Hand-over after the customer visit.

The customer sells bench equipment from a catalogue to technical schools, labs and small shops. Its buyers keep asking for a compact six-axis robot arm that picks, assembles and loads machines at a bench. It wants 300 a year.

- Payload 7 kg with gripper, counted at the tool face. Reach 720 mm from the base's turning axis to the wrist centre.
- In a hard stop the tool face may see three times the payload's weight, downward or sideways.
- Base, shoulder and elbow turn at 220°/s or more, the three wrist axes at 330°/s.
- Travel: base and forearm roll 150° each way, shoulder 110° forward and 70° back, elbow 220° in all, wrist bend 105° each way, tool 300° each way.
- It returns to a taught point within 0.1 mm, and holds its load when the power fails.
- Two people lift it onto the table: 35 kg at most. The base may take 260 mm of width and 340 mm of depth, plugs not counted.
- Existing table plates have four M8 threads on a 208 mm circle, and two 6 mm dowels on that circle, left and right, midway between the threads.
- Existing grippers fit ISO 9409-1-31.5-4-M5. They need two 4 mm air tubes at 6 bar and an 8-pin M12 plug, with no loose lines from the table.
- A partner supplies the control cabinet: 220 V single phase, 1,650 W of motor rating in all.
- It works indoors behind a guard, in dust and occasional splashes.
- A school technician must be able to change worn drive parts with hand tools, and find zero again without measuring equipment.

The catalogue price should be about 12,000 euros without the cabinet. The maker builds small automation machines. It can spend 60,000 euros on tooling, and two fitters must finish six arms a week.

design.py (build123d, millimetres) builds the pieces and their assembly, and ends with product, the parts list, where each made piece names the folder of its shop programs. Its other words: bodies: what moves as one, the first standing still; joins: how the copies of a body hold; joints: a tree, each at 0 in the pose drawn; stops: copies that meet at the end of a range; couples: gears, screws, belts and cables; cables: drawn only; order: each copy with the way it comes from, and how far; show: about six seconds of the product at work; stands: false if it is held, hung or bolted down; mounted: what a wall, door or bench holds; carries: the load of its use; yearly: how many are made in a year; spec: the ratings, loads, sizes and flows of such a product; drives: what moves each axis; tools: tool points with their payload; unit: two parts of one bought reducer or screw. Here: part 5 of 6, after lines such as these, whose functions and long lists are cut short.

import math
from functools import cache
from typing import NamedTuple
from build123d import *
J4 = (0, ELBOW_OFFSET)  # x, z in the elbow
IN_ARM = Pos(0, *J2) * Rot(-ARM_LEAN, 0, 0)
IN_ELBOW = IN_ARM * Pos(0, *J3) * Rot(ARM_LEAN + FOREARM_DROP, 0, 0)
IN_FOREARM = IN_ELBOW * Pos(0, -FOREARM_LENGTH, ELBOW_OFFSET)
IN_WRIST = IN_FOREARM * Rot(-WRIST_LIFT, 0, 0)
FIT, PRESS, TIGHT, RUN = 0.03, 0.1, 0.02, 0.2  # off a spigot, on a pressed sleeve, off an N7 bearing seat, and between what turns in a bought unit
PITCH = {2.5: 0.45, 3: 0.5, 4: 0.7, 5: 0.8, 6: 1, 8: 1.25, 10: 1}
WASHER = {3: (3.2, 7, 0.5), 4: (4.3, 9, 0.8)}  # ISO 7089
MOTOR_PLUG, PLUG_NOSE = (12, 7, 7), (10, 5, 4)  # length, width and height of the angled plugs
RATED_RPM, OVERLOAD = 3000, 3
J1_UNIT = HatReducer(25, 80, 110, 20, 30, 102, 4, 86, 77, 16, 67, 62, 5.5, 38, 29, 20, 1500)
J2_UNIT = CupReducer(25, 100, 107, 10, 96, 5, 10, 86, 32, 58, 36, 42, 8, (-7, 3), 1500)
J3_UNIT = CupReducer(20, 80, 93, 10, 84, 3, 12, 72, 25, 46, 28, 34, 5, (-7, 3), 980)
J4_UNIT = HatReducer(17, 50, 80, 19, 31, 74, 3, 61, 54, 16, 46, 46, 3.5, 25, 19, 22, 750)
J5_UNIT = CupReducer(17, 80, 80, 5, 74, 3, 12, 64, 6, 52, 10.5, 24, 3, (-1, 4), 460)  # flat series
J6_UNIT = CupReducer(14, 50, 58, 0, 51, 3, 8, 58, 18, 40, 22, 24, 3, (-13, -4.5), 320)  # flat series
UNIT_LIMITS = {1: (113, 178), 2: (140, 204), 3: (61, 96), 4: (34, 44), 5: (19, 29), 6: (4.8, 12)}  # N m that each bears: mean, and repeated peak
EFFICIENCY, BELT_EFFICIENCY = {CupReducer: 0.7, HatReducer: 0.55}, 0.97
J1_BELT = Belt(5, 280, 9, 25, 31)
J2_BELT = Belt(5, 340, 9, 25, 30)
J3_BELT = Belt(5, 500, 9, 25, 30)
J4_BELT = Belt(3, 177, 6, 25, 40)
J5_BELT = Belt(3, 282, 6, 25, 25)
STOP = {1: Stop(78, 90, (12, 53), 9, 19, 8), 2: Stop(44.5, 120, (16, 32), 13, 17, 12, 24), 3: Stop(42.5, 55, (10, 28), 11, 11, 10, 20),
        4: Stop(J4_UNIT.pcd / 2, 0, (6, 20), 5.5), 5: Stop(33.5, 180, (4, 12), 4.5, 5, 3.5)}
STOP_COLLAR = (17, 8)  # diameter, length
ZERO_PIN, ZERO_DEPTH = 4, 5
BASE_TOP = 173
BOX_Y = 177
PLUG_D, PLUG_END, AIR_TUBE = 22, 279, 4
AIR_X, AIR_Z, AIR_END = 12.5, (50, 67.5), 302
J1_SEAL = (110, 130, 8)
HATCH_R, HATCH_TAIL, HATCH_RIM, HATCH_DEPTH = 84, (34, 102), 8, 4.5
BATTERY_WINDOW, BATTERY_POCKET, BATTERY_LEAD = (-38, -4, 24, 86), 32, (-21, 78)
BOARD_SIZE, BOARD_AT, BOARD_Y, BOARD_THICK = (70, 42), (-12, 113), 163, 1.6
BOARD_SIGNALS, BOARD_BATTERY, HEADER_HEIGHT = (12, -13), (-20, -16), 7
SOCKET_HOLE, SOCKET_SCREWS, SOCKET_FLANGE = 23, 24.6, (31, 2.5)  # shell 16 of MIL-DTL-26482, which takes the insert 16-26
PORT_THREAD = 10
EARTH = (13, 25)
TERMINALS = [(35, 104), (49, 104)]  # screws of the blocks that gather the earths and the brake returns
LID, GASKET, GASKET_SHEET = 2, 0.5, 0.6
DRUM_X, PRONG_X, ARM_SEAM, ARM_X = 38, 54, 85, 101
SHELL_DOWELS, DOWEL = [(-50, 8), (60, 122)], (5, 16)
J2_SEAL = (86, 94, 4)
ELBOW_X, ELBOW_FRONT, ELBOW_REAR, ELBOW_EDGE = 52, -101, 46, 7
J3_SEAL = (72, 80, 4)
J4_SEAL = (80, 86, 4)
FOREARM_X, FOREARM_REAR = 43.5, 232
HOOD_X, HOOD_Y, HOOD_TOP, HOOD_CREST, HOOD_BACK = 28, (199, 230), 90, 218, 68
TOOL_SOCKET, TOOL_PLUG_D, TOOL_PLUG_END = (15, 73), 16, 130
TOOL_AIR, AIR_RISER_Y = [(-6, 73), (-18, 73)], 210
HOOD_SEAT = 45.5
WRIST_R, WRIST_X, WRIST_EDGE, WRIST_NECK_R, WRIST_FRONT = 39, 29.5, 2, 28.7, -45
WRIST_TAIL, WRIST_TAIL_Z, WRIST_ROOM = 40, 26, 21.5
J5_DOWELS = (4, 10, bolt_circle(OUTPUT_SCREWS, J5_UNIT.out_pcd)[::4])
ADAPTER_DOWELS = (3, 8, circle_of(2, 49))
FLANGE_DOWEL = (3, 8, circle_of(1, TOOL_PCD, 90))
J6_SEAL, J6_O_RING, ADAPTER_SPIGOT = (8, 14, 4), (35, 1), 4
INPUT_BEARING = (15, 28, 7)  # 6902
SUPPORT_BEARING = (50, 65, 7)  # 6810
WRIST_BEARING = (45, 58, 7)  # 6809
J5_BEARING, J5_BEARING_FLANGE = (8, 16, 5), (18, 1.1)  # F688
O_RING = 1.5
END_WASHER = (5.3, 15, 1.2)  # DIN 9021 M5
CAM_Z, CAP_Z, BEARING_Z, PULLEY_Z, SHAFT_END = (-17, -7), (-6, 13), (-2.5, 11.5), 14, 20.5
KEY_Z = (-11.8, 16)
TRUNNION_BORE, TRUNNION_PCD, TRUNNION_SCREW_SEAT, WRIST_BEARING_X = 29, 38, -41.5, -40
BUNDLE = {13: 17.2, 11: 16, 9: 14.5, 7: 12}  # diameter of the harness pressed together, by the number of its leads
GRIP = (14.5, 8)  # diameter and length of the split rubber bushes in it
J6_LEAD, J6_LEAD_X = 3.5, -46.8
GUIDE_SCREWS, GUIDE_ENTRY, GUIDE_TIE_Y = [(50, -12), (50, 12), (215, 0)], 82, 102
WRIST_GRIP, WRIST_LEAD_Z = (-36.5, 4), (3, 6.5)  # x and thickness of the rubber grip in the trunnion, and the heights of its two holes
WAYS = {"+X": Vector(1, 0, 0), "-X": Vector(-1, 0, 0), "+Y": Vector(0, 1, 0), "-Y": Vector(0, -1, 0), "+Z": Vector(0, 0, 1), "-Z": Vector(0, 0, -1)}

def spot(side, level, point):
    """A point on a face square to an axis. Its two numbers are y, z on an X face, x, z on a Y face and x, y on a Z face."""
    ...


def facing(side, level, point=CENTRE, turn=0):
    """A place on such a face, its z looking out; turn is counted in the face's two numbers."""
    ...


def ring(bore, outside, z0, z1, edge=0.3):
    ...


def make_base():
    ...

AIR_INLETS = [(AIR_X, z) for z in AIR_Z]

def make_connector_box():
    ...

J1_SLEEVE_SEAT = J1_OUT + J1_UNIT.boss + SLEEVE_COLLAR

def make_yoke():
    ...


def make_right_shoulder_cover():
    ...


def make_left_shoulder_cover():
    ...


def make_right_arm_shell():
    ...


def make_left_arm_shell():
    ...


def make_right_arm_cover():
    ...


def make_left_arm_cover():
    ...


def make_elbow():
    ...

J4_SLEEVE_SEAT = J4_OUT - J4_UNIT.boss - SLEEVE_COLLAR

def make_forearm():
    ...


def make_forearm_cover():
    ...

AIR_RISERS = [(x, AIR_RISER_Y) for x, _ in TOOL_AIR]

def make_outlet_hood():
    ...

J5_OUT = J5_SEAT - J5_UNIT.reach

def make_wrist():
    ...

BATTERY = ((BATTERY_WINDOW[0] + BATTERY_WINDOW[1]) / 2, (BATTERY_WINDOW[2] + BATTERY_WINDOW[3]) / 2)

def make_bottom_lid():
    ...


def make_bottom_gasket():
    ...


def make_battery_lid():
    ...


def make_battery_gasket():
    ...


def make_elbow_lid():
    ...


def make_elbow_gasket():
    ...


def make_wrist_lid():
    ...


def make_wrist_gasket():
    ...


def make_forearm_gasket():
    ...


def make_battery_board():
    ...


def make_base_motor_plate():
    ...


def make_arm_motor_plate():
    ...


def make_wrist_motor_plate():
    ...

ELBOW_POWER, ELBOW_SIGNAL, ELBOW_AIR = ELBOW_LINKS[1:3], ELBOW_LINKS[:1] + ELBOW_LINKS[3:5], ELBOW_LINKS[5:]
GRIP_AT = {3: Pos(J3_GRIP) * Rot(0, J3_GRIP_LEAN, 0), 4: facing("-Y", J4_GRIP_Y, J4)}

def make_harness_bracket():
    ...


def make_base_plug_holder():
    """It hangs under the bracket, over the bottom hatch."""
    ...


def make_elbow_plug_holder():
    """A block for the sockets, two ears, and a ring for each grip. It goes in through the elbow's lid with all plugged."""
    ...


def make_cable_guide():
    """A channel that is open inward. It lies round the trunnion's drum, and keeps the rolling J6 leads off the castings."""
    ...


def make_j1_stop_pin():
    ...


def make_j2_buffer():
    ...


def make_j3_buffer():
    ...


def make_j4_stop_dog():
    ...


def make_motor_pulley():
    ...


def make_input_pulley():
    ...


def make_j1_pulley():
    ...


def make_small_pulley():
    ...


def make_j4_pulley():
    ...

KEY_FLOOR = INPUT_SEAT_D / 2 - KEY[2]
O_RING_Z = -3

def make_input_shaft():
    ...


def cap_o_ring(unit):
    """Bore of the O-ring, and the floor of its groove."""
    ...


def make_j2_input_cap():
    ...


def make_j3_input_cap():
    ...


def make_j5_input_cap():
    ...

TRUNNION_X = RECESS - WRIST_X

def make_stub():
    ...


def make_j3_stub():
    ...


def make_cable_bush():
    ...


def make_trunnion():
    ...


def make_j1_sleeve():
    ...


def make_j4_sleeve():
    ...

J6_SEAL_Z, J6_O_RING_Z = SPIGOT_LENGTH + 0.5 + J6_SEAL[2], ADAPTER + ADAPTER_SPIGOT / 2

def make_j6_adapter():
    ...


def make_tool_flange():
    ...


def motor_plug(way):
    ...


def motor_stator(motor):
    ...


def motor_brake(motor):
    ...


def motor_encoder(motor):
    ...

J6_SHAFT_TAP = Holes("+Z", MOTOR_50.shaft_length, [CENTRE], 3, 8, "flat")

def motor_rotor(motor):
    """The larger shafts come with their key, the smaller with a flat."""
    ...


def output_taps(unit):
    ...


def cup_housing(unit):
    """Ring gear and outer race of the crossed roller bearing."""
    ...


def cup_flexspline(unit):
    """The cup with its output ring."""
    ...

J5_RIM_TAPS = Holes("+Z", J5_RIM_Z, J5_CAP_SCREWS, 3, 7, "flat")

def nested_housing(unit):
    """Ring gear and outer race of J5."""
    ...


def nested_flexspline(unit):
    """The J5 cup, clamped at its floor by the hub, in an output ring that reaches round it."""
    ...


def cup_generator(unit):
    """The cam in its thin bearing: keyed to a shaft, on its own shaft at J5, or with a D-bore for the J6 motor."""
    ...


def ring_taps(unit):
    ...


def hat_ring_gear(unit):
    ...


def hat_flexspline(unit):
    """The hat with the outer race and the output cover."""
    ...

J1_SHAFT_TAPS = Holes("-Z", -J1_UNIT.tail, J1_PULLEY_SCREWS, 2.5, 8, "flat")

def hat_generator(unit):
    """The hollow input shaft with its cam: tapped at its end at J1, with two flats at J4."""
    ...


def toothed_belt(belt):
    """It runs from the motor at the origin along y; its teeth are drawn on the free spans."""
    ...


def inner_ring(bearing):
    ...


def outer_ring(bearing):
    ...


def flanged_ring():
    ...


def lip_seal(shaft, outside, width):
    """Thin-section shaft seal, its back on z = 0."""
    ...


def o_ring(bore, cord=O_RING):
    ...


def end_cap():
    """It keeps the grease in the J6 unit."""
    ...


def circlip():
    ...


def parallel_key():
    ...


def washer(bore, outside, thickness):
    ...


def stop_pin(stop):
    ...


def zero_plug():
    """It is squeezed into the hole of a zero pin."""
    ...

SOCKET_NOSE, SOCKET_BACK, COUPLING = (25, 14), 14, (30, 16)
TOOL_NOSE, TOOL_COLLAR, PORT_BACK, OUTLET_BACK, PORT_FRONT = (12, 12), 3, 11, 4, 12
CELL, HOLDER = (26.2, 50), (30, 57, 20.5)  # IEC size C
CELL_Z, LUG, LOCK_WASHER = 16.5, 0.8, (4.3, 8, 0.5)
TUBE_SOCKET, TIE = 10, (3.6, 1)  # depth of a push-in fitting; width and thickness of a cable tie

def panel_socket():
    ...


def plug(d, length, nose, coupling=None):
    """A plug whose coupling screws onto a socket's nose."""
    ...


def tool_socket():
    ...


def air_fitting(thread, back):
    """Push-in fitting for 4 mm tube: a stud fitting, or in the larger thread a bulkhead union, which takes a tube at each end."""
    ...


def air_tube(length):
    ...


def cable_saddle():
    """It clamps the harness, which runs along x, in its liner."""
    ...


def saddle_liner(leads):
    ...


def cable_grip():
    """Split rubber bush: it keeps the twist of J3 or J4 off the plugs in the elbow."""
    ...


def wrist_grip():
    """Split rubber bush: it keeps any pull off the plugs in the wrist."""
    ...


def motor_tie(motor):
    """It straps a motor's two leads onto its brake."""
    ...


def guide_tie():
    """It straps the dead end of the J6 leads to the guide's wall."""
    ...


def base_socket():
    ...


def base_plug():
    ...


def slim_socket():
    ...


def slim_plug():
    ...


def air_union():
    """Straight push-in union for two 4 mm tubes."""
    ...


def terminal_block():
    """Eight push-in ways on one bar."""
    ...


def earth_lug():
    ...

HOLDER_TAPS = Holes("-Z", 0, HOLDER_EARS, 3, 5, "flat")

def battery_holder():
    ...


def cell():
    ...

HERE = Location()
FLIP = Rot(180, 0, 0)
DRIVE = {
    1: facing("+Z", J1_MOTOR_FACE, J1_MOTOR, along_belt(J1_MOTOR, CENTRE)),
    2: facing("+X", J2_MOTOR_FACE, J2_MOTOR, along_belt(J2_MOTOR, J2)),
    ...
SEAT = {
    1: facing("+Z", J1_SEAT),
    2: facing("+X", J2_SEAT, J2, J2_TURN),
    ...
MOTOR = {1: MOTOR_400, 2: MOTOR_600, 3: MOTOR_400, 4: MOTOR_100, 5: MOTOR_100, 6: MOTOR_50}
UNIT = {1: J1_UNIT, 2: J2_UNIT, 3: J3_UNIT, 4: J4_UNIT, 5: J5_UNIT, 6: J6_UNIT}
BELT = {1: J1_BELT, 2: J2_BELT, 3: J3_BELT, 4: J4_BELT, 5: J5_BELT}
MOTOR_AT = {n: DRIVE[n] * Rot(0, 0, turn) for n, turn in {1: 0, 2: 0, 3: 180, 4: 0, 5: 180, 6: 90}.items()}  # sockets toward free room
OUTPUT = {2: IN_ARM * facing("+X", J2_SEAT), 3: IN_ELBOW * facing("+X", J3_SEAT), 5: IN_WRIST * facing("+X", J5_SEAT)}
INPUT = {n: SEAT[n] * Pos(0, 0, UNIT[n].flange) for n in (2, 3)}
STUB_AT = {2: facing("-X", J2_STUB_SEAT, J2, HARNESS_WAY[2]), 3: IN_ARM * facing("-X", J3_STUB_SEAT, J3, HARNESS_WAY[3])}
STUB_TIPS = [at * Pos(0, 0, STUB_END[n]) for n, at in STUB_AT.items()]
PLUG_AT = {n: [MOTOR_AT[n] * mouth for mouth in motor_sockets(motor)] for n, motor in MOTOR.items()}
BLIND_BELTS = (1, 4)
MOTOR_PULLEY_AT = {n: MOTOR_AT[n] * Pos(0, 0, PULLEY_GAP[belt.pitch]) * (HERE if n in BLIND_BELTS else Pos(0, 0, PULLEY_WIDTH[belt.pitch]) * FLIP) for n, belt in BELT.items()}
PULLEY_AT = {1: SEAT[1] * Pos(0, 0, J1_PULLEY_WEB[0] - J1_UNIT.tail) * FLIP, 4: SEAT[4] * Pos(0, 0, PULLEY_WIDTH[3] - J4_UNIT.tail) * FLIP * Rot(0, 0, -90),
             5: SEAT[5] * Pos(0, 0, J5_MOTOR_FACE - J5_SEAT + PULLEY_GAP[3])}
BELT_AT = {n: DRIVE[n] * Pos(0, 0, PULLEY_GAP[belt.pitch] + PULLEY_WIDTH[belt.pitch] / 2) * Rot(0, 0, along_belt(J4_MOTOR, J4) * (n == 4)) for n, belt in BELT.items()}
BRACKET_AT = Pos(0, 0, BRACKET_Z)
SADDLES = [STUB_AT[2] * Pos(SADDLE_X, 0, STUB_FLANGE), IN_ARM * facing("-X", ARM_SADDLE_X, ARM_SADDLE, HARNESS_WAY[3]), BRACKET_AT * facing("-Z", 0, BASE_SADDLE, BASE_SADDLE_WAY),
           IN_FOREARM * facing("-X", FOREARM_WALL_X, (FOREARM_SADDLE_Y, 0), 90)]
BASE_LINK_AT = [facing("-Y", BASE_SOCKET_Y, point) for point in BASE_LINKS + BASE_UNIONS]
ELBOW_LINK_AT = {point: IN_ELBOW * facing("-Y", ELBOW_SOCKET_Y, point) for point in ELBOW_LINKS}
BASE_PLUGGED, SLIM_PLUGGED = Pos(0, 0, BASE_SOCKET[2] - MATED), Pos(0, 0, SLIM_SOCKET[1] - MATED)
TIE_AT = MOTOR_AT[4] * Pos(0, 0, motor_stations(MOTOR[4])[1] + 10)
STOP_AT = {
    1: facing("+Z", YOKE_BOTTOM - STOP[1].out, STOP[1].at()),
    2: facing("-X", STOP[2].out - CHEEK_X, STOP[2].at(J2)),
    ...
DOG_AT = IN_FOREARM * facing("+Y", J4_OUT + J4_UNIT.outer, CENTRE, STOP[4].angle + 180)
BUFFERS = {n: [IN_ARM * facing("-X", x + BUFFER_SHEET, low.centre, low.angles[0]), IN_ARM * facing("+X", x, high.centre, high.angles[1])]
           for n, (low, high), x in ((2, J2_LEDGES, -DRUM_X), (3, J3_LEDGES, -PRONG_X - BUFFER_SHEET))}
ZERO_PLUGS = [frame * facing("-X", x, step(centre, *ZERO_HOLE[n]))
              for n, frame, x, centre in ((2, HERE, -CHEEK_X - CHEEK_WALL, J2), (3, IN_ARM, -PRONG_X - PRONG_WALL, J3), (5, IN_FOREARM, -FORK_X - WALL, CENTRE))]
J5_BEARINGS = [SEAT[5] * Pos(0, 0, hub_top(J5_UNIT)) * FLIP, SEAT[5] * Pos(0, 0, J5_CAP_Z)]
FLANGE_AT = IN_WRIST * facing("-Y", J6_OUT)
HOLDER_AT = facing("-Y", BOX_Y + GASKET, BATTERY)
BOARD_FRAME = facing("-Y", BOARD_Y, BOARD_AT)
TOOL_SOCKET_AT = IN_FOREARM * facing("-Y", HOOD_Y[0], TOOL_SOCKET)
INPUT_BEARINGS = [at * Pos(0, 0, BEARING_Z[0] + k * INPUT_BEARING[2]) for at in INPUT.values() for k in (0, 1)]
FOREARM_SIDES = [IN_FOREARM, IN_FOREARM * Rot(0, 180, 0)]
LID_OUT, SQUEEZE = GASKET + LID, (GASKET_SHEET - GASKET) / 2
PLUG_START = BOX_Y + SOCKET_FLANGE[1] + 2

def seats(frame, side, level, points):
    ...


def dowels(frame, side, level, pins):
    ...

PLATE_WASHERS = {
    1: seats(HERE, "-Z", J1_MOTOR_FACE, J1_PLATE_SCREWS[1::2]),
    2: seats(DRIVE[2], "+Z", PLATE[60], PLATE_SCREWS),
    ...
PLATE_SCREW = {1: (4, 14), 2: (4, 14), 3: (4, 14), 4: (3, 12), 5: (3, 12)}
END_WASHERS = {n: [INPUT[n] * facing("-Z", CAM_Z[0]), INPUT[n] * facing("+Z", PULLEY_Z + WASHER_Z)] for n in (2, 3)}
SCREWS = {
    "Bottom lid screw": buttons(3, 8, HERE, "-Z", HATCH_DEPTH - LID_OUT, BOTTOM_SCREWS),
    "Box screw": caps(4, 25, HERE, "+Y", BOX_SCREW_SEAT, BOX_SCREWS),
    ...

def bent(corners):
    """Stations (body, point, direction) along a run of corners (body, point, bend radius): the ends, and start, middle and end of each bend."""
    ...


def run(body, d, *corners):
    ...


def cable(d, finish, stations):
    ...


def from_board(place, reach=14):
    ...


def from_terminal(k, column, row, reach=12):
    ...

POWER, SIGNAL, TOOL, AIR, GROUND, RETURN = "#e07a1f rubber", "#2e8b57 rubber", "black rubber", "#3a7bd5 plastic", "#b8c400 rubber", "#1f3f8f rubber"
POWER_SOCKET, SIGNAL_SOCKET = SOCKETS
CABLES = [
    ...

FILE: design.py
    cable(2.5, GROUND, bent(run("base", 2.5, *from_terminal(0, -1, 1, 10), (30, 136, 60), (38, 140, EARTH[1]), (38, BOARD_Y - 2.5, EARTH[1]), (EARTH[0] + 13, BOARD_Y - 2.5, EARTH[1])))),
    cable(2, "red rubber", bent(run("base", 2, (BATTERY[0], BOX_Y + GASKET - HOLDER[2], BATTERY[1] + HOLDER[1] / 2 - 1.5), (BATTERY[0], 150, BATTERY[1] + HOLDER[1] / 2 - 1.5),
                                    (BATTERY[0], 141, BATTERY_LEAD[1]), (BATTERY[0], 106, BATTERY_LEAD[1]), *from_board(BOARD_BATTERY, 48)[::-1]))),
]


if __name__ == "__main__":
    assembly = Compound(children=[
        make_base(),  # Base-1
        make_connector_box(),  # Connector box-1
        facing("+Z", HATCH_DEPTH - LID_OUT) * make_bottom_lid(),  # Bottom lid-1
        facing("+Z", HATCH_DEPTH - GASKET - SQUEEZE) * make_bottom_gasket(),  # Bottom gasket-1
        facing("-Y", BOX_Y + LID_OUT) * make_battery_lid(),  # Battery lid-1
        facing("-Y", BOX_Y + GASKET + SQUEEZE) * make_battery_gasket(),  # Battery gasket-1
        HOLDER_AT * battery_holder(),  # Battery holder-1
        HOLDER_AT * facing("+Y", -CELL[1] / 2, (0, CELL_Z)) * cell(),  # Cell-1
        BOARD_FRAME * make_battery_board(),  # Battery board-1
        facing("-Y", BOARD_Y - LOCK_WASHER[2], EARTH, 180) * earth_lug(),  # Earth lug-1
        facing("-Y", BOARD_Y, EARTH) * washer(*LOCK_WASHER),  # Earth washer-1
        facing("-Y", BOARD_Y, TERMINALS[0]) * terminal_block(),  # Earth terminal-1
        facing("-Y", BOARD_Y, TERMINALS[1]) * terminal_block(),  # Brake terminal-1
        *SCREWS["Terminal screw"].copies(),  # Terminal screw
        facing("+Y", BOX_Y, POWER_SOCKET) * panel_socket(),  # Power socket-1
        facing("+Y", BOX_Y, SIGNAL_SOCKET) * panel_socket(),  # Signal socket-1
        facing("+Y", PLUG_START, POWER_SOCKET) * plug(PLUG_D, PLUG_END - PLUG_START, SOCKET_NOSE, COUPLING),  # Power plug-1
        facing("+Y", PLUG_START, SIGNAL_SOCKET) * plug(PLUG_D, PLUG_END - PLUG_START, SOCKET_NOSE, COUPLING),  # Signal plug-1
        *[at * air_fitting(PORT_THREAD, PORT_BACK) for at in seats(HERE, "+Y", BOX_Y, AIR_INLETS)],  # Air inlet
        *[at * air_tube(AIR_END - BOX_Y) for at in seats(HERE, "+Y", BOX_Y, AIR_INLETS)],  # Inlet tube
        *SCREWS["Bottom lid screw"].copies(),  # Bottom lid screw
        *SCREWS["Box screw"].copies(),  # Box screw
        *SCREWS["Socket screw"].copies(),  # Socket screw
        *SCREWS["Battery lid screw"].copies(),  # Battery lid screw
        *SCREWS["Holder screw"].copies(),  # Holder screw
        *SCREWS["Board screw"].copies(),  # Board screw
        *SCREWS["Earth screw"].copies(),  # Earth screw
        MOTOR_AT[1] * motor_stator(MOTOR[1]),  # J1 stator-1
        MOTOR_AT[1] * motor_brake(MOTOR[1]),  # J1 brake-1
        MOTOR_AT[1] * motor_encoder(MOTOR[1]),  # J1 encoder-1
        MOTOR_AT[1] * motor_rotor(MOTOR[1]),  # J1 rotor-1
        *SCREWS["J1 motor screw"].copies(),  # J1 motor screw
        *[at * washer(*WASHER[4]) for at in PLATE_WASHERS[1]],  # J1 plate washer
        *SCREWS["J1 plate screw"].copies(),  # J1 plate screw
        *SCREWS["J1 set screw"].copies(),  # J1 set screw
        BELT_AT[1] * toothed_belt(J1_BELT),  # J1 belt-1
        SEAT[1] * hat_ring_gear(J1_UNIT),  # J1 ring gear-1
        SEAT[1] * hat_flexspline(J1_UNIT),  # J1 flexspline-1
        SEAT[1] * hat_generator(J1_UNIT),  # J1 wave generator-1
        DRIVE[1] * make_base_motor_plate(),  # Base motor plate-1
        PULLEY_AT[1] * make_j1_pulley(),  # J1 pulley-1
        facing("+Z", BASE_TOP) * lip_seal(*J1_SEAL),  # J1 seal-1
        facing("+Z", J1_SLEEVE_SEAT) * make_j1_sleeve(),  # J1 sleeve-1
        BRACKET_AT * make_harness_bracket(),  # Harness bracket-1
        *SCREWS["Bracket screw"].copies(),  # Bracket screw
        *SCREWS["J1 saddle screw"].copies(),  # J1 saddle screw
        make_base_plug_holder(),  # Base plug holder-1
        *SCREWS["Base holder screw"].copies(),  # Base holder screw
        BASE_LINK_AT[0] * base_socket(),  # Base signal socket-1
        BASE_LINK_AT[1] * base_socket(),  # Base power socket-1

        BASE_LINK_AT[0] * BASE_PLUGGED * base_plug(),  # Base signal plug-1
        BASE_LINK_AT[1] * BASE_PLUGGED * base_plug(),  # Base power plug-1
        *[at * air_union() for at in BASE_LINK_AT[2:]],  # Base air union
        *SCREWS["J1 ring screw"].copies(),  # J1 ring screw
        *SCREWS["J1 output screw"].copies(),  # J1 output screw
        *SCREWS["J1 pulley screw"].copies(),  # J1 pulley screw
        STOP_AT[1] * make_j1_stop_pin(),  # J1 stop pin-1
        STOP_AT[1] * ring(STOP[1].pin[0] - 2 * RUN, STOP_COLLAR[0], 0, STOP_COLLAR[1]),  # J1 buffer-1
        make_yoke(),  # Yoke-1
        make_right_shoulder_cover(),  # Right shoulder cover-1
        make_left_shoulder_cover(),  # Left shoulder cover-1
        *SCREWS["Right shoulder screw"].copies(),  # Right shoulder screw
        *SCREWS["Left shoulder screw"].copies(),  # Left shoulder screw
        *SCREWS["Shoulder blank"].copies(),  # Shoulder blank
        MOTOR_AT[2] * motor_stator(MOTOR[2]),  # J2 stator-1
        MOTOR_AT[2] * motor_brake(MOTOR[2]),  # J2 brake-1
        MOTOR_AT[2] * motor_encoder(MOTOR[2]),  # J2 encoder-1
        MOTOR_AT[2] * motor_rotor(MOTOR[2]),  # J2 rotor-1
        *SCREWS["J2 motor screw"].copies(),  # J2 motor screw
        *[at * washer(*WASHER[4]) for at in PLATE_WASHERS[2]],  # J2 plate washer
        *SCREWS["J2 plate screw"].copies(),  # J2 plate screw
        *SCREWS["J2 set screw"].copies(),  # J2 set screw
        BELT_AT[2] * toothed_belt(J2_BELT),  # J2 belt-1
        SEAT[2] * cup_housing(J2_UNIT),  # J2 ring gear-1
        OUTPUT[2] * cup_flexspline(J2_UNIT),  # J2 flexspline-1
        SEAT[2] * cup_generator(J2_UNIT),  # J2 wave generator-1
        INPUT[2] * make_j2_input_cap(),  # J2 input cap-1
        INPUT[2] * Pos(0, 0, O_RING_Z) * o_ring(cap_o_ring(J2_UNIT)),  # J2 O-ring-1
        *[at * washer(*END_WASHER) for at in END_WASHERS[2]],  # J2 end washer
        *SCREWS["J2 end screw"].copies(),  # J2 end screw
        *SCREWS["J2 flange screw"].copies(),  # J2 flange screw
        *SCREWS["J2 output screw"].copies(),  # J2 output screw
        *SCREWS["J2 stub screw"].copies(),  # J2 stub screw
        *SCREWS["J2 saddle screw"].copies(),  # J2 saddle screw
        IN_ARM * facing("+X", DRUM_X) * lip_seal(*J2_SEAL),  # J2 seal-1
        STOP_AT[2] * stop_pin(STOP[2]),  # J2 stop pin-1
        *[at * make_j2_buffer() for at in BUFFERS[2]],  # J2 buffer
        IN_ARM * make_right_arm_shell(),  # Right arm shell-1
        IN_ARM * make_right_arm_cover(),  # Right arm cover-1
        IN_ARM * make_left_arm_shell(),  # Left arm shell-1
        IN_ARM * make_left_arm_cover(),  # Left arm cover-1
        *dowels(IN_ARM, "+X", 0, (*DOWEL, SHELL_DOWELS)),  # Dowel
        *SCREWS["Shell screw"].copies(),  # Shell screw
        *SCREWS["Right arm cover screw"].copies(),  # Right arm cover screw
        *SCREWS["Left arm cover screw"].copies(),  # Left arm cover screw
        *SCREWS["Arm blank"].copies(),  # Arm blank
        MOTOR_AT[3] * motor_stator(MOTOR[3]),  # J3 stator-1
        MOTOR_AT[3] * motor_brake(MOTOR[3]),  # J3 brake-1
        MOTOR_AT[3] * motor_encoder(MOTOR[3]),  # J3 encoder-1
        MOTOR_AT[3] * motor_rotor(MOTOR[3]),  # J3 rotor-1
        *SCREWS["J3 motor screw"].copies(),  # J3 motor screw
        *[at * washer(*WASHER[4]) for at in PLATE_WASHERS[3]],  # J3 plate washer
        *SCREWS["J3 plate screw"].copies(),  # J3 plate screw
        *SCREWS["J3 set screw"].copies(),  # J3 set screw
        BELT_AT[3] * toothed_belt(J3_BELT),  # J3 belt-1
        SEAT[3] * cup_housing(J3_UNIT),  # J3 ring gear-1
        OUTPUT[3] * cup_flexspline(J3_UNIT),  # J3 flexspline-1
        SEAT[3] * cup_generator(J3_UNIT),  # J3 wave generator-1
        INPUT[3] * make_j3_input_cap(),  # J3 input cap-1
        INPUT[3] * Pos(0, 0, O_RING_Z) * o_ring(cap_o_ring(J3_UNIT)),  # J3 O-ring-1
        *[at * washer(*END_WASHER) for at in END_WASHERS[3]],  # J3 end washer
        *SCREWS["J3 end screw"].copies(),  # J3 end screw
        *SCREWS["J3 flange screw"].copies(),  # J3 flange screw
        *SCREWS["J3 output screw"].copies(),  # J3 output screw
        *SCREWS["J3 stub screw"].copies(),  # J3 stub screw
        *SCREWS["J3 saddle screw"].copies(),  # J3 saddle screw
        IN_ELBOW * facing("+X", ELBOW_X) * lip_seal(*J3_SEAL),  # J3 seal-1
        STOP_AT[3] * stop_pin(STOP[3]),  # J3 stop pin-1
        *[at * make_j3_buffer() for at in BUFFERS[3]],  # J3 buffer
        *[at * zero_plug() for at in ZERO_PLUGS],  # Zero plug
        *[at * motor_plug(1) for at, _ in PLUG_AT.values()],  # Motor plug
        *[at * motor_plug(-1) for _, at in PLUG_AT.values()],  # Encoder plug
        *[MOTOR_PULLEY_AT[n] * make_motor_pulley() for n in (1, 2, 3)],  # Motor pulley
        *[DRIVE[n] * make_arm_motor_plate() for n in (2, 3)],  # Arm motor plate
        *[at * make_input_shaft() for at in INPUT.values()],  # Input shaft
        *[at * Pos(0, 0, PULLEY_Z) * make_input_pulley() for at in INPUT.values()],  # Input pulley
        *[at * Pos(KEY_FLOOR, 0, z) * parallel_key() for at in INPUT.values() for z in KEY_Z],  # Key
        *[at * inner_ring(INPUT_BEARING) for at in INPUT_BEARINGS],  # Input inner ring
        *[at * outer_ring(INPUT_BEARING) for at in INPUT_BEARINGS],  # Input outer ring
        *[at * Pos(0, 0, BEARING_Z[0]) * circlip() for at in INPUT.values()],  # Circlip
        STUB_AT[2] * make_stub(),  # Stub-1
        STUB_AT[3] * make_j3_stub(),  # J3 stub-1
        *[at * make_cable_bush() for at in STUB_TIPS],  # Cable bush
        *[at * cable_saddle() for at in SADDLES],  # Cable saddle
        *[at * saddle_liner(13) for at in SADDLES[::2]],  # Saddle liner
        SADDLES[1] * saddle_liner(11),  # Arm saddle liner-1
        SADDLES[3] * saddle_liner(7),  # Forearm saddle liner-1
        *[at * inner_ring(SUPPORT_BEARING) for at in STUB_TIPS],  # Support inner ring
        *[at * outer_ring(SUPPORT_BEARING) for at in STUB_TIPS],  # Support outer ring
        IN_ELBOW * make_elbow(),  # Elbow-1
        IN_ELBOW * facing("-Y", ELBOW_REAR + LID_OUT) * make_elbow_lid(),  # Elbow lid-1
        IN_ELBOW * facing("-Y", ELBOW_REAR + GASKET + SQUEEZE) * make_elbow_gasket(),  # Elbow gasket-1
        MOTOR_AT[4] * motor_stator(MOTOR[4]),  # J4 stator-1
        MOTOR_AT[4] * motor_brake(MOTOR[4]),  # J4 brake-1
        MOTOR_AT[4] * motor_encoder(MOTOR[4]),  # J4 encoder-1
        MOTOR_AT[4] * motor_rotor(MOTOR[4]),  # J4 rotor-1
        *SCREWS["J4 motor screw"].copies(),  # J4 motor screw
        *[at * washer(*WASHER[3]) for at in PLATE_WASHERS[4]],  # J4 plate washer
        *SCREWS["J4 plate screw"].copies(),  # J4 plate screw
        *SCREWS["J4 set screw"].copies(),  # J4 set screw
        BELT_AT[4] * toothed_belt(J4_BELT),  # J4 belt-1
        SEAT[4] * hat_ring_gear(J4_UNIT),  # J4 ring gear-1
        SEAT[4] * hat_flexspline(J4_UNIT),  # J4 flexspline-1
        SEAT[4] * hat_generator(J4_UNIT),  # J4 wave generator-1
        PULLEY_AT[4] * make_j4_pulley(),  # J4 pulley-1
        IN_ELBOW * facing("-Y", ELBOW_FRONT, J4) * lip_seal(*J4_SEAL),  # J4 seal-1
        IN_FOREARM * facing("-Y", J4_SLEEVE_SEAT) * make_j4_sleeve(),  # J4 sleeve-1
        IN_ELBOW * make_elbow_plug_holder(),  # Elbow plug holder-1
        *SCREWS["Elbow holder screw"].copies(),  # Elbow holder screw
        IN_ELBOW * GRIP_AT[3] * cable_grip(),  # J3 cable grip-1
        IN_ELBOW * GRIP_AT[4] * cable_grip(),  # J4 cable grip-1
        *[ELBOW_LINK_AT[point] * slim_socket() for point in ELBOW_POWER],  # Elbow power socket
        *[ELBOW_LINK_AT[point] * slim_socket() for point in ELBOW_SIGNAL],  # Elbow signal socket
        *[ELBOW_LINK_AT[point] * SLIM_PLUGGED * slim_plug() for point in ELBOW_POWER],  # Elbow power plug
        *[ELBOW_LINK_AT[point] * SLIM_PLUGGED * slim_plug() for point in ELBOW_SIGNAL],  # Elbow signal plug
        *[ELBOW_LINK_AT[point] * air_union() for point in ELBOW_AIR],  # Elbow air union
        *SCREWS["J4 saddle screw"].copies(),  # J4 saddle screw
        TIE_AT * motor_tie(MOTOR[4]),  # J4 cable tie-1
        STOP_AT[4] * stop_pin(STOP[4]),  # J4 stop pin-1
        DOG_AT * make_j4_stop_dog(),  # J4 stop dog-1
        *SCREWS["J4 stop screw"].copies(),  # J4 stop screw
        *SCREWS["J4 ring screw"].copies(),  # J4 ring screw
        *SCREWS["J4 output screw"].copies(),  # J4 output screw
        *SCREWS["J4 input set screw"].copies(),  # J4 input set screw
        *SCREWS["Elbow lid screw"].copies(),  # Elbow lid screw
        IN_FOREARM * make_forearm(),  # Forearm-1
        *[at * make_forearm_cover() for at in FOREARM_SIDES],  # Forearm cover
        *[at * facing("+X", FOREARM_X - SQUEEZE) * make_forearm_gasket() for at in FOREARM_SIDES],  # Forearm gasket
        IN_FOREARM * make_outlet_hood(),  # Outlet hood-1
        TOOL_SOCKET_AT * tool_socket(),  # Tool socket-1
        TOOL_SOCKET_AT * Pos(0, 0, TOOL_COLLAR) * plug(TOOL_PLUG_D, HOOD_Y[0] - TOOL_COLLAR - TOOL_PLUG_END, TOOL_NOSE),  # Tool plug-1
        *[at * air_fitting(5, OUTLET_BACK) for at in seats(IN_FOREARM, "-Y", HOOD_Y[0], TOOL_AIR)],  # Air outlet
        *[at * air_fitting(5, OUTLET_BACK) for at in seats(IN_FOREARM, "-Z", HOOD_SEAT, AIR_RISERS)],  # Hood inlet
        *[at * air_tube(HOOD_Y[0] - TOOL_PLUG_END) for at in seats(IN_FOREARM, "-Y", HOOD_Y[0], TOOL_AIR)],  # Outlet tube
        *SCREWS["Right forearm screw"].copies(),  # Right forearm screw
        *SCREWS["Left forearm screw"].copies(),  # Left forearm screw
        *SCREWS["Forearm blank"].copies(),  # Forearm blank
        *SCREWS["Hood screw"].copies(),  # Hood screw
        MOTOR_AT[5] * motor_stator(MOTOR[5]),  # J5 stator-1
        MOTOR_AT[5] * motor_brake(MOTOR[5]),  # J5 brake-1
        MOTOR_AT[5] * motor_encoder(MOTOR[5]),  # J5 encoder-1
        MOTOR_AT[5] * motor_rotor(MOTOR[5]),  # J5 rotor-1
        *SCREWS["J5 motor screw"].copies(),  # J5 motor screw
        *[at * washer(*WASHER[3]) for at in PLATE_WASHERS[5]],  # J5 plate washer
        *SCREWS["J5 plate screw"].copies(),  # J5 plate screw
        *SCREWS["J5 set screw"].copies(),  # J5 set screw
        BELT_AT[5] * toothed_belt(J5_BELT),  # J5 belt-1
        SEAT[5] * nested_housing(J5_UNIT),  # J5 ring gear-1
        OUTPUT[5] * nested_flexspline(J5_UNIT),  # J5 flexspline-1
        SEAT[5] * cup_generator(J5_UNIT),  # J5 wave generator-1
        J5_BEARINGS[1] * make_j5_input_cap(),  # J5 input cap-1
        *SCREWS["J5 cap screw"].copies(),  # J5 cap screw
        *[at * inner_ring(J5_BEARING) for at in J5_BEARINGS],  # J5 inner ring
        *[at * flanged_ring() for at in J5_BEARINGS],  # J5 outer ring
        *dowels(IN_WRIST, "+X", J5_OUT, J5_DOWELS),  # J5 dowel
        STOP_AT[5] * stop_pin(STOP[5]),  # J5 stop pin-1
        IN_WRIST * facing("+X", WRIST_GRIP[0]) * wrist_grip(),  # J5 cable grip-1
        IN_FOREARM * make_cable_guide(),  # Cable guide-1
        *SCREWS["Guide screw"].copies(),  # Guide screw
        IN_FOREARM * facing("-Y", GUIDE_TIE_Y) * guide_tie(),  # J5 cable tie-1
        *[DRIVE[n] * make_wrist_motor_plate() for n in (4, 5)],  # Wrist motor plate
        *[at * make_small_pulley() for at in (MOTOR_PULLEY_AT[4], MOTOR_PULLEY_AT[5], PULLEY_AT[5])],  # Small pulley
        IN_WRIST * facing("-X", TRUNNION_X) * make_trunnion(),  # Trunnion-1
        IN_FOREARM * facing("+X", WRIST_BEARING_X) * inner_ring(WRIST_BEARING),  # Wrist inner ring-1
        IN_FOREARM * facing("+X", WRIST_BEARING_X) * outer_ring(WRIST_BEARING),  # Wrist outer ring-1
        *SCREWS["J5 flange screw"].copies(),  # J5 flange screw
        *SCREWS["J5 output screw"].copies(),  # J5 output screw
        *SCREWS["J5 input set screw"].copies(),  # J5 input set screw
        *SCREWS["Trunnion screw"].copies(),  # Trunnion screw
        IN_WRIST * make_wrist(),  # Wrist-1
        IN_WRIST * facing("-Y", WRIST_TAIL + LID_OUT) * make_wrist_lid(),  # Wrist lid-1
        IN_WRIST * facing("-Y", WRIST_TAIL + GASKET + SQUEEZE) * make_wrist_gasket(),  # Wrist gasket-1
        MOTOR_AT[6] * motor_stator(MOTOR[6]),  # J6 stator-1
        MOTOR_AT[6] * motor_brake(MOTOR[6]),  # J6 brake-1
        MOTOR_AT[6] * motor_encoder(MOTOR[6]),  # J6 encoder-1
        MOTOR_AT[6] * motor_rotor(MOTOR[6]),  # J6 rotor-1
        *SCREWS["J6 motor screw"].copies(),  # J6 motor screw
        SEAT[6] * cup_housing(J6_UNIT),  # J6 ring gear-1
        SEAT[6] * cup_flexspline(J6_UNIT),  # J6 flexspline-1
        SEAT[6] * cup_generator(J6_UNIT),  # J6 wave generator-1
        DRIVE[6] * make_j6_adapter(),  # J6 adapter-1
        DRIVE[6] * Pos(0, 0, J6_SEAL_Z - J6_SEAL[2]) * FLIP * lip_seal(*J6_SEAL),  # J6 seal-1
        DRIVE[6] * Pos(0, 0, J6_O_RING_Z) * o_ring(*J6_O_RING),  # J6 O-ring-1
        *dowels(IN_WRIST, "-Y", WRIST_FRONT, ADAPTER_DOWELS),  # Adapter dowel
        *dowels(FLANGE_AT, "+Z", 0, FLANGE_DOWEL),  # Flange dowel
        *SCREWS["J6 end screw"].copies(),  # J6 end screw
        SEAT[6] * Pos(0, 0, 2 - J6_UNIT.reach) * end_cap(),  # J6 end cap-1
        FLANGE_AT * make_tool_flange(),  # Tool flange-1
        *SCREWS["J6 ring screw"].copies(),  # J6 ring screw
        *SCREWS["Flange screw"].copies(),  # Flange screw
        *SCREWS["Wrist lid screw"].copies(),  # Wrist lid screw
    ])


# ================================================================ the product
GREY, ORANGE = "#626366 paint", "#e2571c paint"
COUNTS = {name: len(screws.places) for name, screws in SCREWS.items()} | {f"J{n} plate washer": len(at) for n, at in PLATE_WASHERS.items()} | {
    name: 2 for name in ("Air inlet", "Inlet tube", "Air outlet", "Outlet tube", "Hood inlet", "Dowel", "J5 dowel", "Adapter dowel",
                         "Forearm cover", "Forearm gasket", "J2 end washer", "J3 end washer", "J2 buffer", "J3 buffer",
                         "Base air union", "Elbow air union", "Elbow power socket", "Elbow power plug")} | {"Elbow signal socket": 3, "Elbow signal plug": 3}


def every(*names):
    """All the copies of these pieces; a name with its number stands for that one."""
    return [copy for name in names for copy in ([name] if name[-1].isdigit() else [f"{name}-{k + 1}" for k in range(COUNTS.get(name, 1))])]


def of(n, *names):
    return [f"J{n} {name}" for name in names]


def made(material, finish, *names):
    return {name: {"folder": name.lower().replace(" ", "_"), "material": material, "finish": finish} for name in names}


def bought(name, finish, material, grams=None, **more):
    return {"bought": name, "finish": finish, "material": material} | ({"grams": round(grams, 1)} if grams else {}) | more


def tapped(holes):
    ends = [[list(spot(holes.side, holes.level, p) - WAYS[holes.side] * depth) for depth in (0, holes.depth)] for p in holes.points]
    return [{"male": False, "d": holes.d, "pitch": PITCH[holes.d], "from": a, "to": b} for a, b in ends]


def thread(male, d, pitch, z0, z1):
    return {"male": male, "d": d, "pitch": pitch, "from": [0, 0, z0], "to": [0, 0, z1]}


def motor_pieces(n):
    motor = MOTOR[n]
    name = f"AC servo motor {motor.watts} W 200 V, frame {motor.frame}, with 24 V brake and absolute encoder, shaft shortened to {motor.shaft_length}"
    shares = {"stator": (0.53, "black paint"), "rotor": (0.17, "steel"), "brake": (0.24, "aluminium"), "encoder": (0.06, "black plastic")}
    threads = {"rotor": tapped(J6_SHAFT_TAP)} if n == 6 else {}
    return {f"J{n} {part}": bought(name, finish, "steel", share * motor.grams, threads=threads.get(part, [])) for part, (share, finish) in shares.items()}


def reducer_pieces(n):
    unit, hat = UNIT[n], n in (1, 4)
    series = {1: "hollow", 2: "long cup", 3: "long cup", 4: "hollow", 5: "flat gear set in a housing made to order, with input shaft", 6: "flat, with a smaller housing and a notch in its rim"}[n]
    name = f"strain wave reducer unit size {unit.size}, ratio {unit.ratio}, {series}, crossed roller bearing"
    threads = {"ring gear": tapped(ring_taps(unit))} if hat else {"flexspline": tapped(output_taps(unit))}
    threads |= {1: {"wave generator": tapped(J1_SHAFT_TAPS)}, 5: {"ring gear": tapped(J5_RIM_TAPS)}}.get(n, {})
    shares = {"ring gear": 0.32, "flexspline": 0.48, "wave generator": 0.2} if hat else {"ring gear": 0.63, "flexspline": 0.22, "wave generator": 0.15}
    return {f"J{n} {part}": bought(name, "chrome" if n == 6 else "steel", "steel", share * unit.grams, threads=threads.get(part, [])) for part, share in shares.items()}


def bearing_pieces(name, code, grams):
    return {f"{name} {race} ring": bought(f"ball bearing {code}-2RS", "steel", "steel", share * grams) for race, share in (("inner", 0.35), ("outer", 0.65))}


# Keyed apart, so that the motor rail can't be plugged into the encoders; its live side has the shrouded contacts
CONNECTORS = [("Power", "N, leading earth", "pins", "bushes"), ("Signal", "W", "bushes", "pins")]
LINED_SADDLE = "two-hole cable saddle 21 mm with a split rubber liner to suit the bundle"
SCREW_FINISH = {"J6 ring screw": "zinc steel", "Flange screw": "zinc steel", "Earth screw": "zinc steel"}  # all cap screws are of class 12.9
PIECES = {
    **made("aluminium A356", GREY, "Base", "Connector box", "Yoke", "Right shoulder cover", "Left shoulder cover", "Right arm shell", "Left arm shell",
           "Right arm cover", "Left arm cover", "Elbow", "Forearm", "Forearm cover", "Outlet hood"),
    **made("aluminium A356", ORANGE, "Wrist"),
    **made("aluminium 5052-H32", GREY, "Bottom lid", "Battery lid", "Elbow lid"),
    **made("aluminium 5052-H32", ORANGE, "Wrist lid"),
    **made("rubber NBR", "black rubber", "Bottom gasket", "Battery gasket", "Elbow gasket", "Wrist gasket", "Forearm gasket", "J2 buffer", "J3 buffer"),
    **made("aluminium 6061-T6", "aluminium", "Base motor plate", "Arm motor plate", "Wrist motor plate", "Harness bracket", "J2 input cap", "J3 input cap", "J5 input cap",
           "Motor pulley", "Input pulley", "J1 pulley", "J4 pulley", "Small pulley"),
    **made("steel C45", "blackened steel", "Input shaft", "Stub", "J3 stub", "Trunnion", "J4 stop dog"),
    **made("alloy steel 42CrMo4", "blackened steel", "J1 stop pin"),
    **made("PA12", "white plastic", "Base plug holder", "Elbow plug holder", "Cable guide"),
    **made("stainless steel 303", "stainless steel", "J6 adapter", "Tool flange"),
    **made("acetal (POM)", "white plastic", "J1 sleeve", "J4 sleeve", "Cable bush"),
    **made("FR4", "green plastic", "Battery board"),
    **{name: piece for n in MOTOR for name, piece in (motor_pieces(n) | reducer_pieces(n)).items()},
    **{f"J{n} belt": bought(f"high-torque timing belt {b.length}-{b.pitch}GT-{b.width}", "black rubber", "rubber CR") for n, b in BELT.items()},
    **{f"J{n} seal": bought("shaft seal {} x {} x {}".format(*seal), "black rubber", "rubber NBR") for n, seal in {1: J1_SEAL, 2: J2_SEAL, 3: J3_SEAL, 4: J4_SEAL, 6: J6_SEAL}.items()},
    **{f"J{n} O-ring": {"bought": f"ORING {cap_o_ring(UNIT[n])}x{O_RING}"} for n in INPUT},
    "J6 O-ring": {"bought": "ORING {}x{}".format(*J6_O_RING)},
    **{f"J{n} end washer": bought("washer DIN 9021 M5", "zinc steel", "steel") for n in INPUT},
    **{f"J{n} plate washer": {"bought": f"ISO7089 M{d}"} for n, (d, _) in PLATE_SCREW.items()},
    **{name: {"bought": f"{s.standard} M{s.d}x{s.length}", "finish": SCREW_FINISH.get(name, "blackened steel")} for name, s in SCREWS.items()},
    **bearing_pieces("Input", 6902, 16), **bearing_pieces("Support", 6810, 52), **bearing_pieces("Wrist", 6809, 40), **bearing_pieces("J5", "F688", 4),
    "J6 end cap": bought("end cap seal 12 x 3", "black rubber", "rubber NBR"),
    "Circlip": bought("circlip DIN 472 28 x 1.2", "blackened steel", "spring steel", flexible=True),
    "Key": bought("parallel key DIN 6885 A 4 x 4 x 8", "steel", "steel"),
    **{name: {"bought": "ISO2338 {}x{}".format(*pins)} for name, pins in (("Dowel", DOWEL), ("J5 dowel", J5_DOWELS), ("Adapter dowel", ADAPTER_DOWELS), ("Flange dowel", FLANGE_DOWEL))},
    **{f"J{n} stop pin": bought("hardened dowel pin {} x {}, 0.02 oversize, tapped for a puller".format(*stop.pin), "steel", "steel") for n, stop in STOP.items() if n > 1},
    "J1 buffer": bought("polyurethane bush {} x {} x {}, 90 Shore A".format(STOP[1].pin[0], *STOP_COLLAR), "black rubber", "TPU"),
    "Zero plug": bought(f"rubber sealing plug for a {ZERO_PIN} mm hole", "black rubber", "rubber EPDM"),
    "Motor plug": bought("angled servo motor plug, 6 contacts, 250 V 7 A", "black plastic", "PA6"),
    "Encoder plug": bought("angled encoder plug, 6 contacts", "black plastic", "PA6"),
    **{f"{use} socket": bought(f"circular panel socket, shell 16, 26 {inside}, key {key}, 250 V 7 A", "nickel", "zinc", 45,
                               threads=[thread(True, SOCKET_NOSE[0], 1, SOCKET_FLANGE[1], SOCKET_FLANGE[1] + SOCKET_NOSE[1])]) for use, key, inside, _ in CONNECTORS},
    **{f"{use} plug": bought(f"circular cable plug, shell 16, 26 {inside}, key {key}, 250 V 7 A", "black plastic", "PA6", 70,
                             threads=[thread(False, SOCKET_NOSE[0], 1, 0, SOCKET_NOSE[1])]) for use, key, _, inside in CONNECTORS},
    **{f"{link} {use} {end}": bought(f"{kind} in-line {end}, {ways[k]} crimped contacts, key {'AB'[k]}, latching, 250 V 5 A", "black plastic", "PA6")
       for link, kind, ways in (("Base", "rectangular", (40, 40)), ("Elbow", "slim", (6, 8))) for k, use in enumerate(("power", "signal")) for end in ("socket", "plug")},
    **{f"{link} air union": bought("straight push-in union for 4 mm tube", "#c8c8c8 plastic", "PA6") for link in ("Base", "Elbow")},
    "Tool socket": bought("M12 panel socket, 8 pins, 30 V 2 A", "nickel", "brass", 10,
                          threads=[thread(True, PORT_THREAD, 1, 0, -OUTLET_BACK), thread(True, TOOL_NOSE[0], 1, TOOL_COLLAR, TOOL_COLLAR + TOOL_NOSE[1])]),
    "Tool plug": bought("M12 cable plug, 8 pins, 30 V 2 A", "#6c6d70 plastic", "PA6", 22, threads=[thread(False, TOOL_NOSE[0], 1, 0, TOOL_NOSE[1])]),
    "Air inlet": bought("push-in bulkhead union M10x1, 4 mm tube at both ends", "nickel", "brass", threads=[thread(True, PORT_THREAD, 1, 0, -PORT_BACK)]),
    **{name: bought("push-in stud fitting M5 with sealing ring, for 4 mm tube", "nickel", "brass", threads=[thread(True, 5, PITCH[5], 0, -OUTLET_BACK)]) for name in ("Air outlet", "Hood inlet")},
    "Inlet tube": bought("polyurethane air tube 4 x 2.5, supply", "#6c6d70 plastic", "TPU"),
    "Outlet tube": bought("polyurethane air tube 4 x 2.5, to the tool", "#6c6d70 plastic", "TPU"),
    "Cable saddle": bought(LINED_SADDLE, "zinc steel", "steel"),
    **{name: bought(LINED_SADDLE, "black rubber", "rubber EPDM") for name in ("Saddle liner", "Arm saddle liner", "Forearm saddle liner")},
    **{f"J{n} cable grip": bought(f"split rubber cable bush {BUNDLE[7]} x {GRIP[0]} x {GRIP[1]}", "black rubber", "rubber EPDM") for n in GRIP_AT},
    "J5 cable grip": bought(f"split rubber insert {TRUNNION_BORE} x {WRIST_GRIP[1]} for two {J6_LEAD} mm cables", "black rubber", "rubber EPDM"),
    **{f"J{n} cable tie": bought(f"cable tie {length} x {TIE[0]}, heat stabilised", "black plastic", "PA6", flexible=True) for n, length in ((4, 200), (5, 140))},
    **{f"{use} terminal": bought("push-in distribution block, 8 ways to 1.5 mm2, 450 V 17 A", colour, "PA6", 6) for use, colour in (("Earth", "#b8c400 plastic"), ("Brake", "#3a7bd5 plastic"))},
    "Earth lug": bought("ring terminal M4, 1.5 mm2", "tin", "copper"),
    "Earth washer": bought("serrated lock washer DIN 6798 A 4.3", "zinc steel", "spring steel"),
    "Battery holder": bought("battery holder for one C cell, with lead and plug", "black plastic", "PP", threads=tapped(HOLDER_TAPS)),
    "Cell": bought("lithium thionyl chloride cell ER26500 3.6 V 8.5 Ah, not rechargeable", "#6a3d9a plastic", "steel", 53),
}


def plugs(n):
    return [f"Motor plug-{n}", f"Encoder plug-{n}"]


def drive_parts(n):
    """What stands still of a belted drive."""
    return [*of(n, "stator", "brake", "encoder", "motor screw", "plate washer", "plate screw", "belt", "ring gear"), *plugs(n)]


def input_parts(n):
    """What turns with the input shaft of J2 or J3."""
    k = n - 1
    return [*of(n, "wave generator", "end washer", "end screw"), f"Input shaft-{k}", f"Input pulley-{k}",
            *[f"{name}-{2 * k - j}" for name in ("Key", "Input inner ring") for j in (0, 1)]]


def cheek_parts(n):
    """What the link that carries J2 or J3 holds for that joint."""
    k = n - 1
    return [*drive_parts(n), *of(n, "input cap", "O-ring", "flange screw", "stub screw", "saddle screw"), f"Input outer ring-{2 * k - 1}", f"Input outer ring-{2 * k}",
            *[f"{name}-{k}" for name in ("Arm motor plate", "Circlip", "Cable bush", "Cable saddle", "Zero plug", "Support inner ring")], STUBS[n], LINERS[k]]


STUBS = {2: "Stub-1", 3: "J3 stub-1"}
LINERS = {1: "Saddle liner-1", 2: "Arm saddle liner-1", 3: "Saddle liner-2", 4: "Forearm saddle liner-1"}
# What sits in the plug holder of the base and of the elbow, and what is plugged into that
SEATED = {link: every(*[f"{link} {name}" for name in ("power socket", "signal socket", "air union")]) for link in ("Base", "Elbow")}
CLIPPED = every("Base power socket", "Base signal socket")
PLUGGED = {link: every(f"{link} power plug", f"{link} signal plug") for link in SEATED}
MOTOR_PULLEYS = {1: "Motor pulley-1", 2: "Motor pulley-2", 3: "Motor pulley-3", 4: "Small pulley-1", 5: "Small pulley-2"}
DRIVEN_PULLEYS = {1: "J1 pulley-1", 2: "Input pulley-1", 3: "Input pulley-2", 4: "J4 pulley-1", 5: "Small pulley-3"}
MOTOR_PLATES = {1: "Base motor plate-1", 2: "Arm motor plate-1", 3: "Arm motor plate-2", 4: "Wrist motor plate-1", 5: "Wrist motor plate-2", 6: "J6 adapter-1"}
LINKS = ["base", "yoke", "upper arm", "elbow", "forearm", "wrist", "flange"]

BODIES = {
    "base": every("Base"),
    "yoke": every("Yoke", "Right shoulder cover", "Left shoulder cover", "Right shoulder screw", "Left shoulder screw", "Shoulder blank",
                  *of(1, "flexspline", "output screw", "sleeve", "stop pin", "buffer"), "J2 stop pin", *cheek_parts(2)),
    "upper arm": every("Right arm shell", "Left arm shell", "Dowel", "Shell screw", "Right arm cover", "Left arm cover", "Right arm cover screw", "Left arm cover screw",
                       "Arm blank", *of(2, "flexspline", "output screw", "seal", "buffer"), "J3 buffer", "Support outer ring-1", *cheek_parts(3)),
    "elbow": every("Elbow", "Elbow lid", "Elbow gasket", "Elbow lid screw", *of(3, "flexspline", "output screw", "seal", "stop pin"), "Support outer ring-2",
                   *drive_parts(4), *of(4, "ring screw", "seal", "stop pin", "cable tie", "cable grip"), MOTOR_PLATES[4],
                   "Elbow plug holder", "Elbow holder screw", "J3 cable grip", *SEATED["Elbow"], *PLUGGED["Elbow"]),
    "forearm": every("Forearm", "Forearm cover", "Forearm gasket", "Right forearm screw", "Left forearm screw", "Forearm blank", "Outlet hood", "Hood screw", "Tool socket", "Tool plug",
                     "Air outlet", "Hood inlet", "Outlet tube", *of(4, "flexspline", "output screw", "sleeve", "stop dog", "stop screw", "saddle screw"), "Cable saddle-4", LINERS[4],
                     *drive_parts(5), *of(5, "flange screw", "input cap", "cap screw", "outer ring-2", "stop pin", "cable tie"), MOTOR_PLATES[5], "Wrist outer ring", "Zero plug-3",
                     "Cable guide", "Guide screw"),
    "wrist": every("Wrist", "Wrist lid", "Wrist gasket", "Wrist lid screw", "Trunnion", "Trunnion screw", "Wrist inner ring", *of(5, "flexspline", "output screw", "outer ring-1", "dowel", "cable grip"),
                   *of(6, "stator", "brake", "encoder", "motor screw", "adapter", "seal", "O-ring", "ring gear", "ring screw"), "Adapter dowel", *plugs(6)),
    "flange": every("Tool flange", "Flange screw", "Flange dowel", *of(6, "flexspline", "end cap")),
    **{f"J{n} rotor": every(*of(n, "rotor", "set screw"), MOTOR_PULLEYS[n]) for n in BELT},
    "J6 rotor": every(*of(6, "rotor", "wave generator", "end screw")),
    "J1 input": every(*of(1, "wave generator", "pulley", "pulley screw")),
    **{f"J{n} input": every(*input_parts(n)) for n in INPUT},
    "J4 input": every(*of(4, "wave generator", "input set screw"), DRIVEN_PULLEYS[4]),
    "J5 input": every(*of(5, "wave generator", "input set screw", "inner ring-1", "inner ring-2"), DRIVEN_PULLEYS[5]),
}

SPEED = {1: 300, 2: 250, 3: 300, 4: 375, 5: 375, 6: 600}  # degrees a second, at which the motors make up to 5000 rpm


def torques(n):
    """N m at the joint: the motor through its gearing, or the reducer's limit, to which the drive's current is then set."""
    gain = UNIT[n].ratio * EFFICIENCY[type(UNIT[n])] * (BELT[n].ratio * BELT_EFFICIENCY if n in BELT else 1)
    rated = gain * MOTOR[n].watts / (RATED_RPM * math.pi / 30)
    return {word: math.floor(10 * min(given, limit)) / 10 for word, given, limit in zip(("rated", "peak"), (rated, OVERLOAD * rated), UNIT_LIMITS[n])}


def way(frame, side="+Z"):
    """A frame's direction in the product."""
    return list((frame * Pos(WAYS[side])).position - frame.position)


def hinge(name, on, moves, frame, **more):
    return {"name": name, "type": "hinge", "on": on, "moves": moves, "at": list(frame.position), "axis": way(frame), **more}


def put(names, side, travel, frame=HERE):
    return {"put": every(*names.split(", ")) if names[0] != "@" else [names], "from": way(frame, side), "travel": travel}


def drive_steps(n):
    """The motor with its plate and pulley, built aside; at J1 and J4 the belt is hung on the pulley."""
    pulley = [put(MOTOR_PULLEYS[n], "+Z", 25, DRIVE[n]), put(f"J{n} set screw", "+X", 20, MOTOR_AT[n])] if n in BELT else []
    plate = [{"put": every(*of(n, "stator", "rotor", "brake", "encoder"))}, put(MOTOR_PLATES[n], "+Z", 30, DRIVE[n])]
    if n == 6:
        plate = [{"put": [MOTOR_PLATES[n]]}, put("J6 seal", "-Z", 10, DRIVE[n]), put("J6 O-ring", "+Z", 5, DRIVE[n]), put(", ".join(plate[0]["put"]), "-Z", 20, DRIVE[n])]
    belt = [put(f"J{n} belt", "+Z", 15, DRIVE[n])] * (n in BLIND_BELTS)
    return {"group": f"J{n} drive", "steps": [*plate, put(f"J{n} motor screw", "-Z", MOTOR[n].length, DRIVE[n]), *pulley, *belt]}


def plug_in(n, *moves):
    """Both plugs are pushed into their sockets; the moves (side, travel) before that are counted from the sockets, whose x runs along the plugs."""
    return {"put": plugs(n), "path": [[travel * v for v in way(PLUG_AT[n][0], side)] for side, travel in (("+Z", PLUG_NOSE[2] + 0.5), *moves)]}


def fit_drive(n, side):
    # The belt goes on with the plate slid in; the plate is then pulled out and its screws tightened.
    # In the open stages it is hooked behind the motor pulley's flange and slid onto the other pulley
    belt = [{"put": every(f"J{n} belt"), "in_place": "wound"}] * (n not in BLIND_BELTS)
    return [drive_steps(n), put(f"@J{n} drive", side, MOTOR[n].length + 50, DRIVE[n]), put(f"J{n} plate washer", side, 140, DRIVE[n]), put(f"J{n} plate screw", side, 140, DRIVE[n]), *belt]


def fill_holder(link, frame):
    return [{"put": [f"{link} plug holder-1"]}, *[put(name, "+Y", 30, frame) for name in SEATED[link]], put(", ".join(PLUGGED[link]), "-Y", 25, frame)]


def reducer(n):
    return ", ".join(of(n, "ring gear", "flexspline", "wave generator"))


def fit_fork_joint(n):
    """J2 or J3: the reducer from the right, its output screws through the left opening, then the stub. The J3 bearing is in the elbow already."""
    k, at = n - 1, INPUT[n]
    gear = [
        {"put": [f"J{n} input cap-1"]},
        *[put(f"Input inner ring-{j}, Input outer ring-{j}", "-Z", 25, at) for j in (2 * k, 2 * k - 1)],
        put(f"Circlip-{k}", "-Z", 10, at), put(f"Input shaft-{k}", "-Z", 35, at), put(f"Key-{2 * k - 1}", "+X", 10, at), put(f"J{n} O-ring", "-Z", 20, at),
        {"put": [f"Key-{2 * k}"], "path": [[length * v for v in way(at, side)] for side, length in (("+X", 3), ("+Z", 15))]},
        put(reducer(n), "-Z", 25, at), put(f"J{n} end washer-1", "-Z", 40, at), put(f"J{n} end screw-1", "-Z", 45, at),
        put(DRIVEN_PULLEYS[n], "+Z", 15, at), put(f"J{n} end washer-2", "+Z", 10, at), put(f"J{n} end screw-2", "+Z", 20, at),
    ]
    return [
        {"group": f"J{n} gear", "steps": gear}, put(f"@J{n} gear", "+X", 70), put(f"J{n} flange screw", "+X", 40), put(f"J{n} output screw", "-X", 130),
        *[put("Support inner ring-1, Support outer ring-1", "-X", 70)] * (n == 2), put(STUBS[n], "-X", 60), put(f"J{n} stub screw", "-X", 45), put(f"Cable bush-{k}", "-X", 60),
        put(f"Cable saddle-{k}, {LINERS[k]}", "-X", 45), put(f"J{n} saddle screw", "-X", 45), *fit_drive(n, "+Z"), plug_in(n, ("-X", 25), ("-Z", 25), ("-X", 50)),
    ]


# Every screw but the earth's goes in with thread locker, which also seals the threads that pass through a wall. Box, hood, shells, shoulder and arm covers are bedded on liquid sealant.
# The harness is three looms, each made and tested with its plugs on: those of the box, the arm and the forearm. The arm's is drawn up from the base, its small plugs one behind another.
# The forearm's is pushed back through the J4 sleeve, its slim plugs likewise and the air tubes last. Then the saddles are screwed down.
# To change the J1 or J4 belt, open the bottom or elbow lid, unplug, take out bracket or holder and the motor, and slip the belt over the loose ends: no lead leaves its joint
ORDER = [
    {"put": ["Base-1"]}, put("J1 seal", "+Z", 15),
    {"group": "yoke", "steps": [{"put": ["Yoke-1"]}, put("J1 stop pin", "-Z", 50), put("J1 buffer", "-Z", 10), put("J1 sleeve", "-Z", 30), put(reducer(1), "-Z", 80), put("J1 output screw", "-Z", 50)]},
    put("@yoke", "+Z", 70), put("J1 ring screw", "-Z", 170), put("J1 pulley", "-Z", 150), put("J1 pulley screw", "-Z", 150), *fit_drive(1, "-Z"),
    {"group": "bracket", "steps": [*fill_holder("Base", HERE), put("Harness bracket", "+Z", 10), put("Base holder screw", "-Z", 50)]},
    put("@bracket", "-Z", 130), put("Bracket screw", "-Z", 140), put(f"Cable saddle-3, {LINERS[3]}", "-Z", 120), put("J1 saddle screw", "-Z", 130), plug_in(1, ("-X", 30)),
    {"group": "left shell", "steps": [{"put": ["Left arm shell-1"]}, put("J2 buffer", "-X", 60), put("J3 buffer", "+X", 65)]},
    {"group": "upper arm", "steps": [{"put": ["Right arm shell-1"]}, put("Dowel", "-X", 12), put("@left shell", "-X", 15), put("Shell screw", "-X", 100), put("J2 seal", "+X", 55)]},
    put("@upper arm", "+Z", 130, IN_ARM), put("J2 stop pin", "-X", 45), *fit_fork_joint(2),
    {"group": "forearm", "steps": [{"put": ["Forearm-1"]}, *[put(names, side, travel, IN_FOREARM) for names, side, travel in (
        ("J4 sleeve", "+Y", 20), (reducer(4), "+Y", 70), ("J4 output screw, J4 stop dog", "+Y", 40), ("J4 stop screw", "+Y", 45),
        ("J4 pulley", "+Y", 20), ("J4 input set screw-1", "+Z", 15), ("J4 input set screw-2", "+X", 15))]]},
    {"group": "elbow", "steps": [{"put": ["Elbow-1"]}, *[put(names, side, travel, IN_ELBOW) for names, side, travel in (
        ("J3 seal", "+X", 10), ("Support inner ring-2, Support outer ring-2", "-X", 15), ("J3 stop pin", "-X", 25), ("J4 stop pin", "-Y", 45),
        ("J4 seal", "-Y", 10), ("@forearm", "-Y", 60), ("J4 ring screw", "+Y", 130))]]},
    put("@elbow", "+Y", 120, IN_ELBOW * Rot(STOP[3].angle, 0, 0)), *fit_fork_joint(3), *fit_drive(4, "-Z"), plug_in(4, ("-X", 30)), {"put": ["J4 cable tie-1"], "in_place": "tied"},
    {"group": "plug holder", "steps": [*fill_holder("Elbow", IN_ELBOW), *[put(f"J{n} cable grip", "+Z", 12, IN_ELBOW * at) for n, at in GRIP_AT.items()]]},
    put("@plug holder", "+Y", 100, IN_ELBOW), put("Elbow holder screw", "+Y", 70, IN_ELBOW),
    {"group": "J5 input", "steps": [{"put": ["J5 wave generator-1"]}, put("J5 inner ring-1, J5 outer ring-1", "-X", 10), put("J5 inner ring-2, J5 outer ring-2", "+X", 20)]},
    {"group": "J5 gear", "steps": [{"put": every(*of(5, "ring gear", "flexspline"))}, put("@J5 input", "+X", 20), put("J5 input cap", "+X", 20), put("J5 cap screw", "+X", 15)]},
    put("Wrist", "-Y", 95, IN_FOREARM), put("J5 dowel", "+X", 25), put("@J5 gear", "+X", 25), put("J5 flange screw", "+X", 20), put("J5 output screw", "-X", 85),
    put("Wrist inner ring, Wrist outer ring", "-X", 20), put("Trunnion", "-X", 25), put("Trunnion screw", "-X", 30), put("J5 stop pin, J5 cable grip", "-X", 25),
    put(DRIVEN_PULLEYS[5], "+X", 15), put("J5 input set screw", "+Y", 15), put(f"Cable saddle-4, {LINERS[4]}", "-X", 85), put("J4 saddle screw", "-X", 90),
    *fit_drive(5, "+Z"), plug_in(5, ("-X", 20)), put("Cable guide", "-X", 15), put("Guide screw", "-X", 15), {"put": ["J5 cable tie-1"], "in_place": "tied"},
    put("Adapter dowel", "-Y", 10, IN_WRIST), drive_steps(6), put("@J6 drive", "-Y", 90, IN_WRIST), put(", ".join(plugs(6)), "+Y", 20, IN_WRIST),
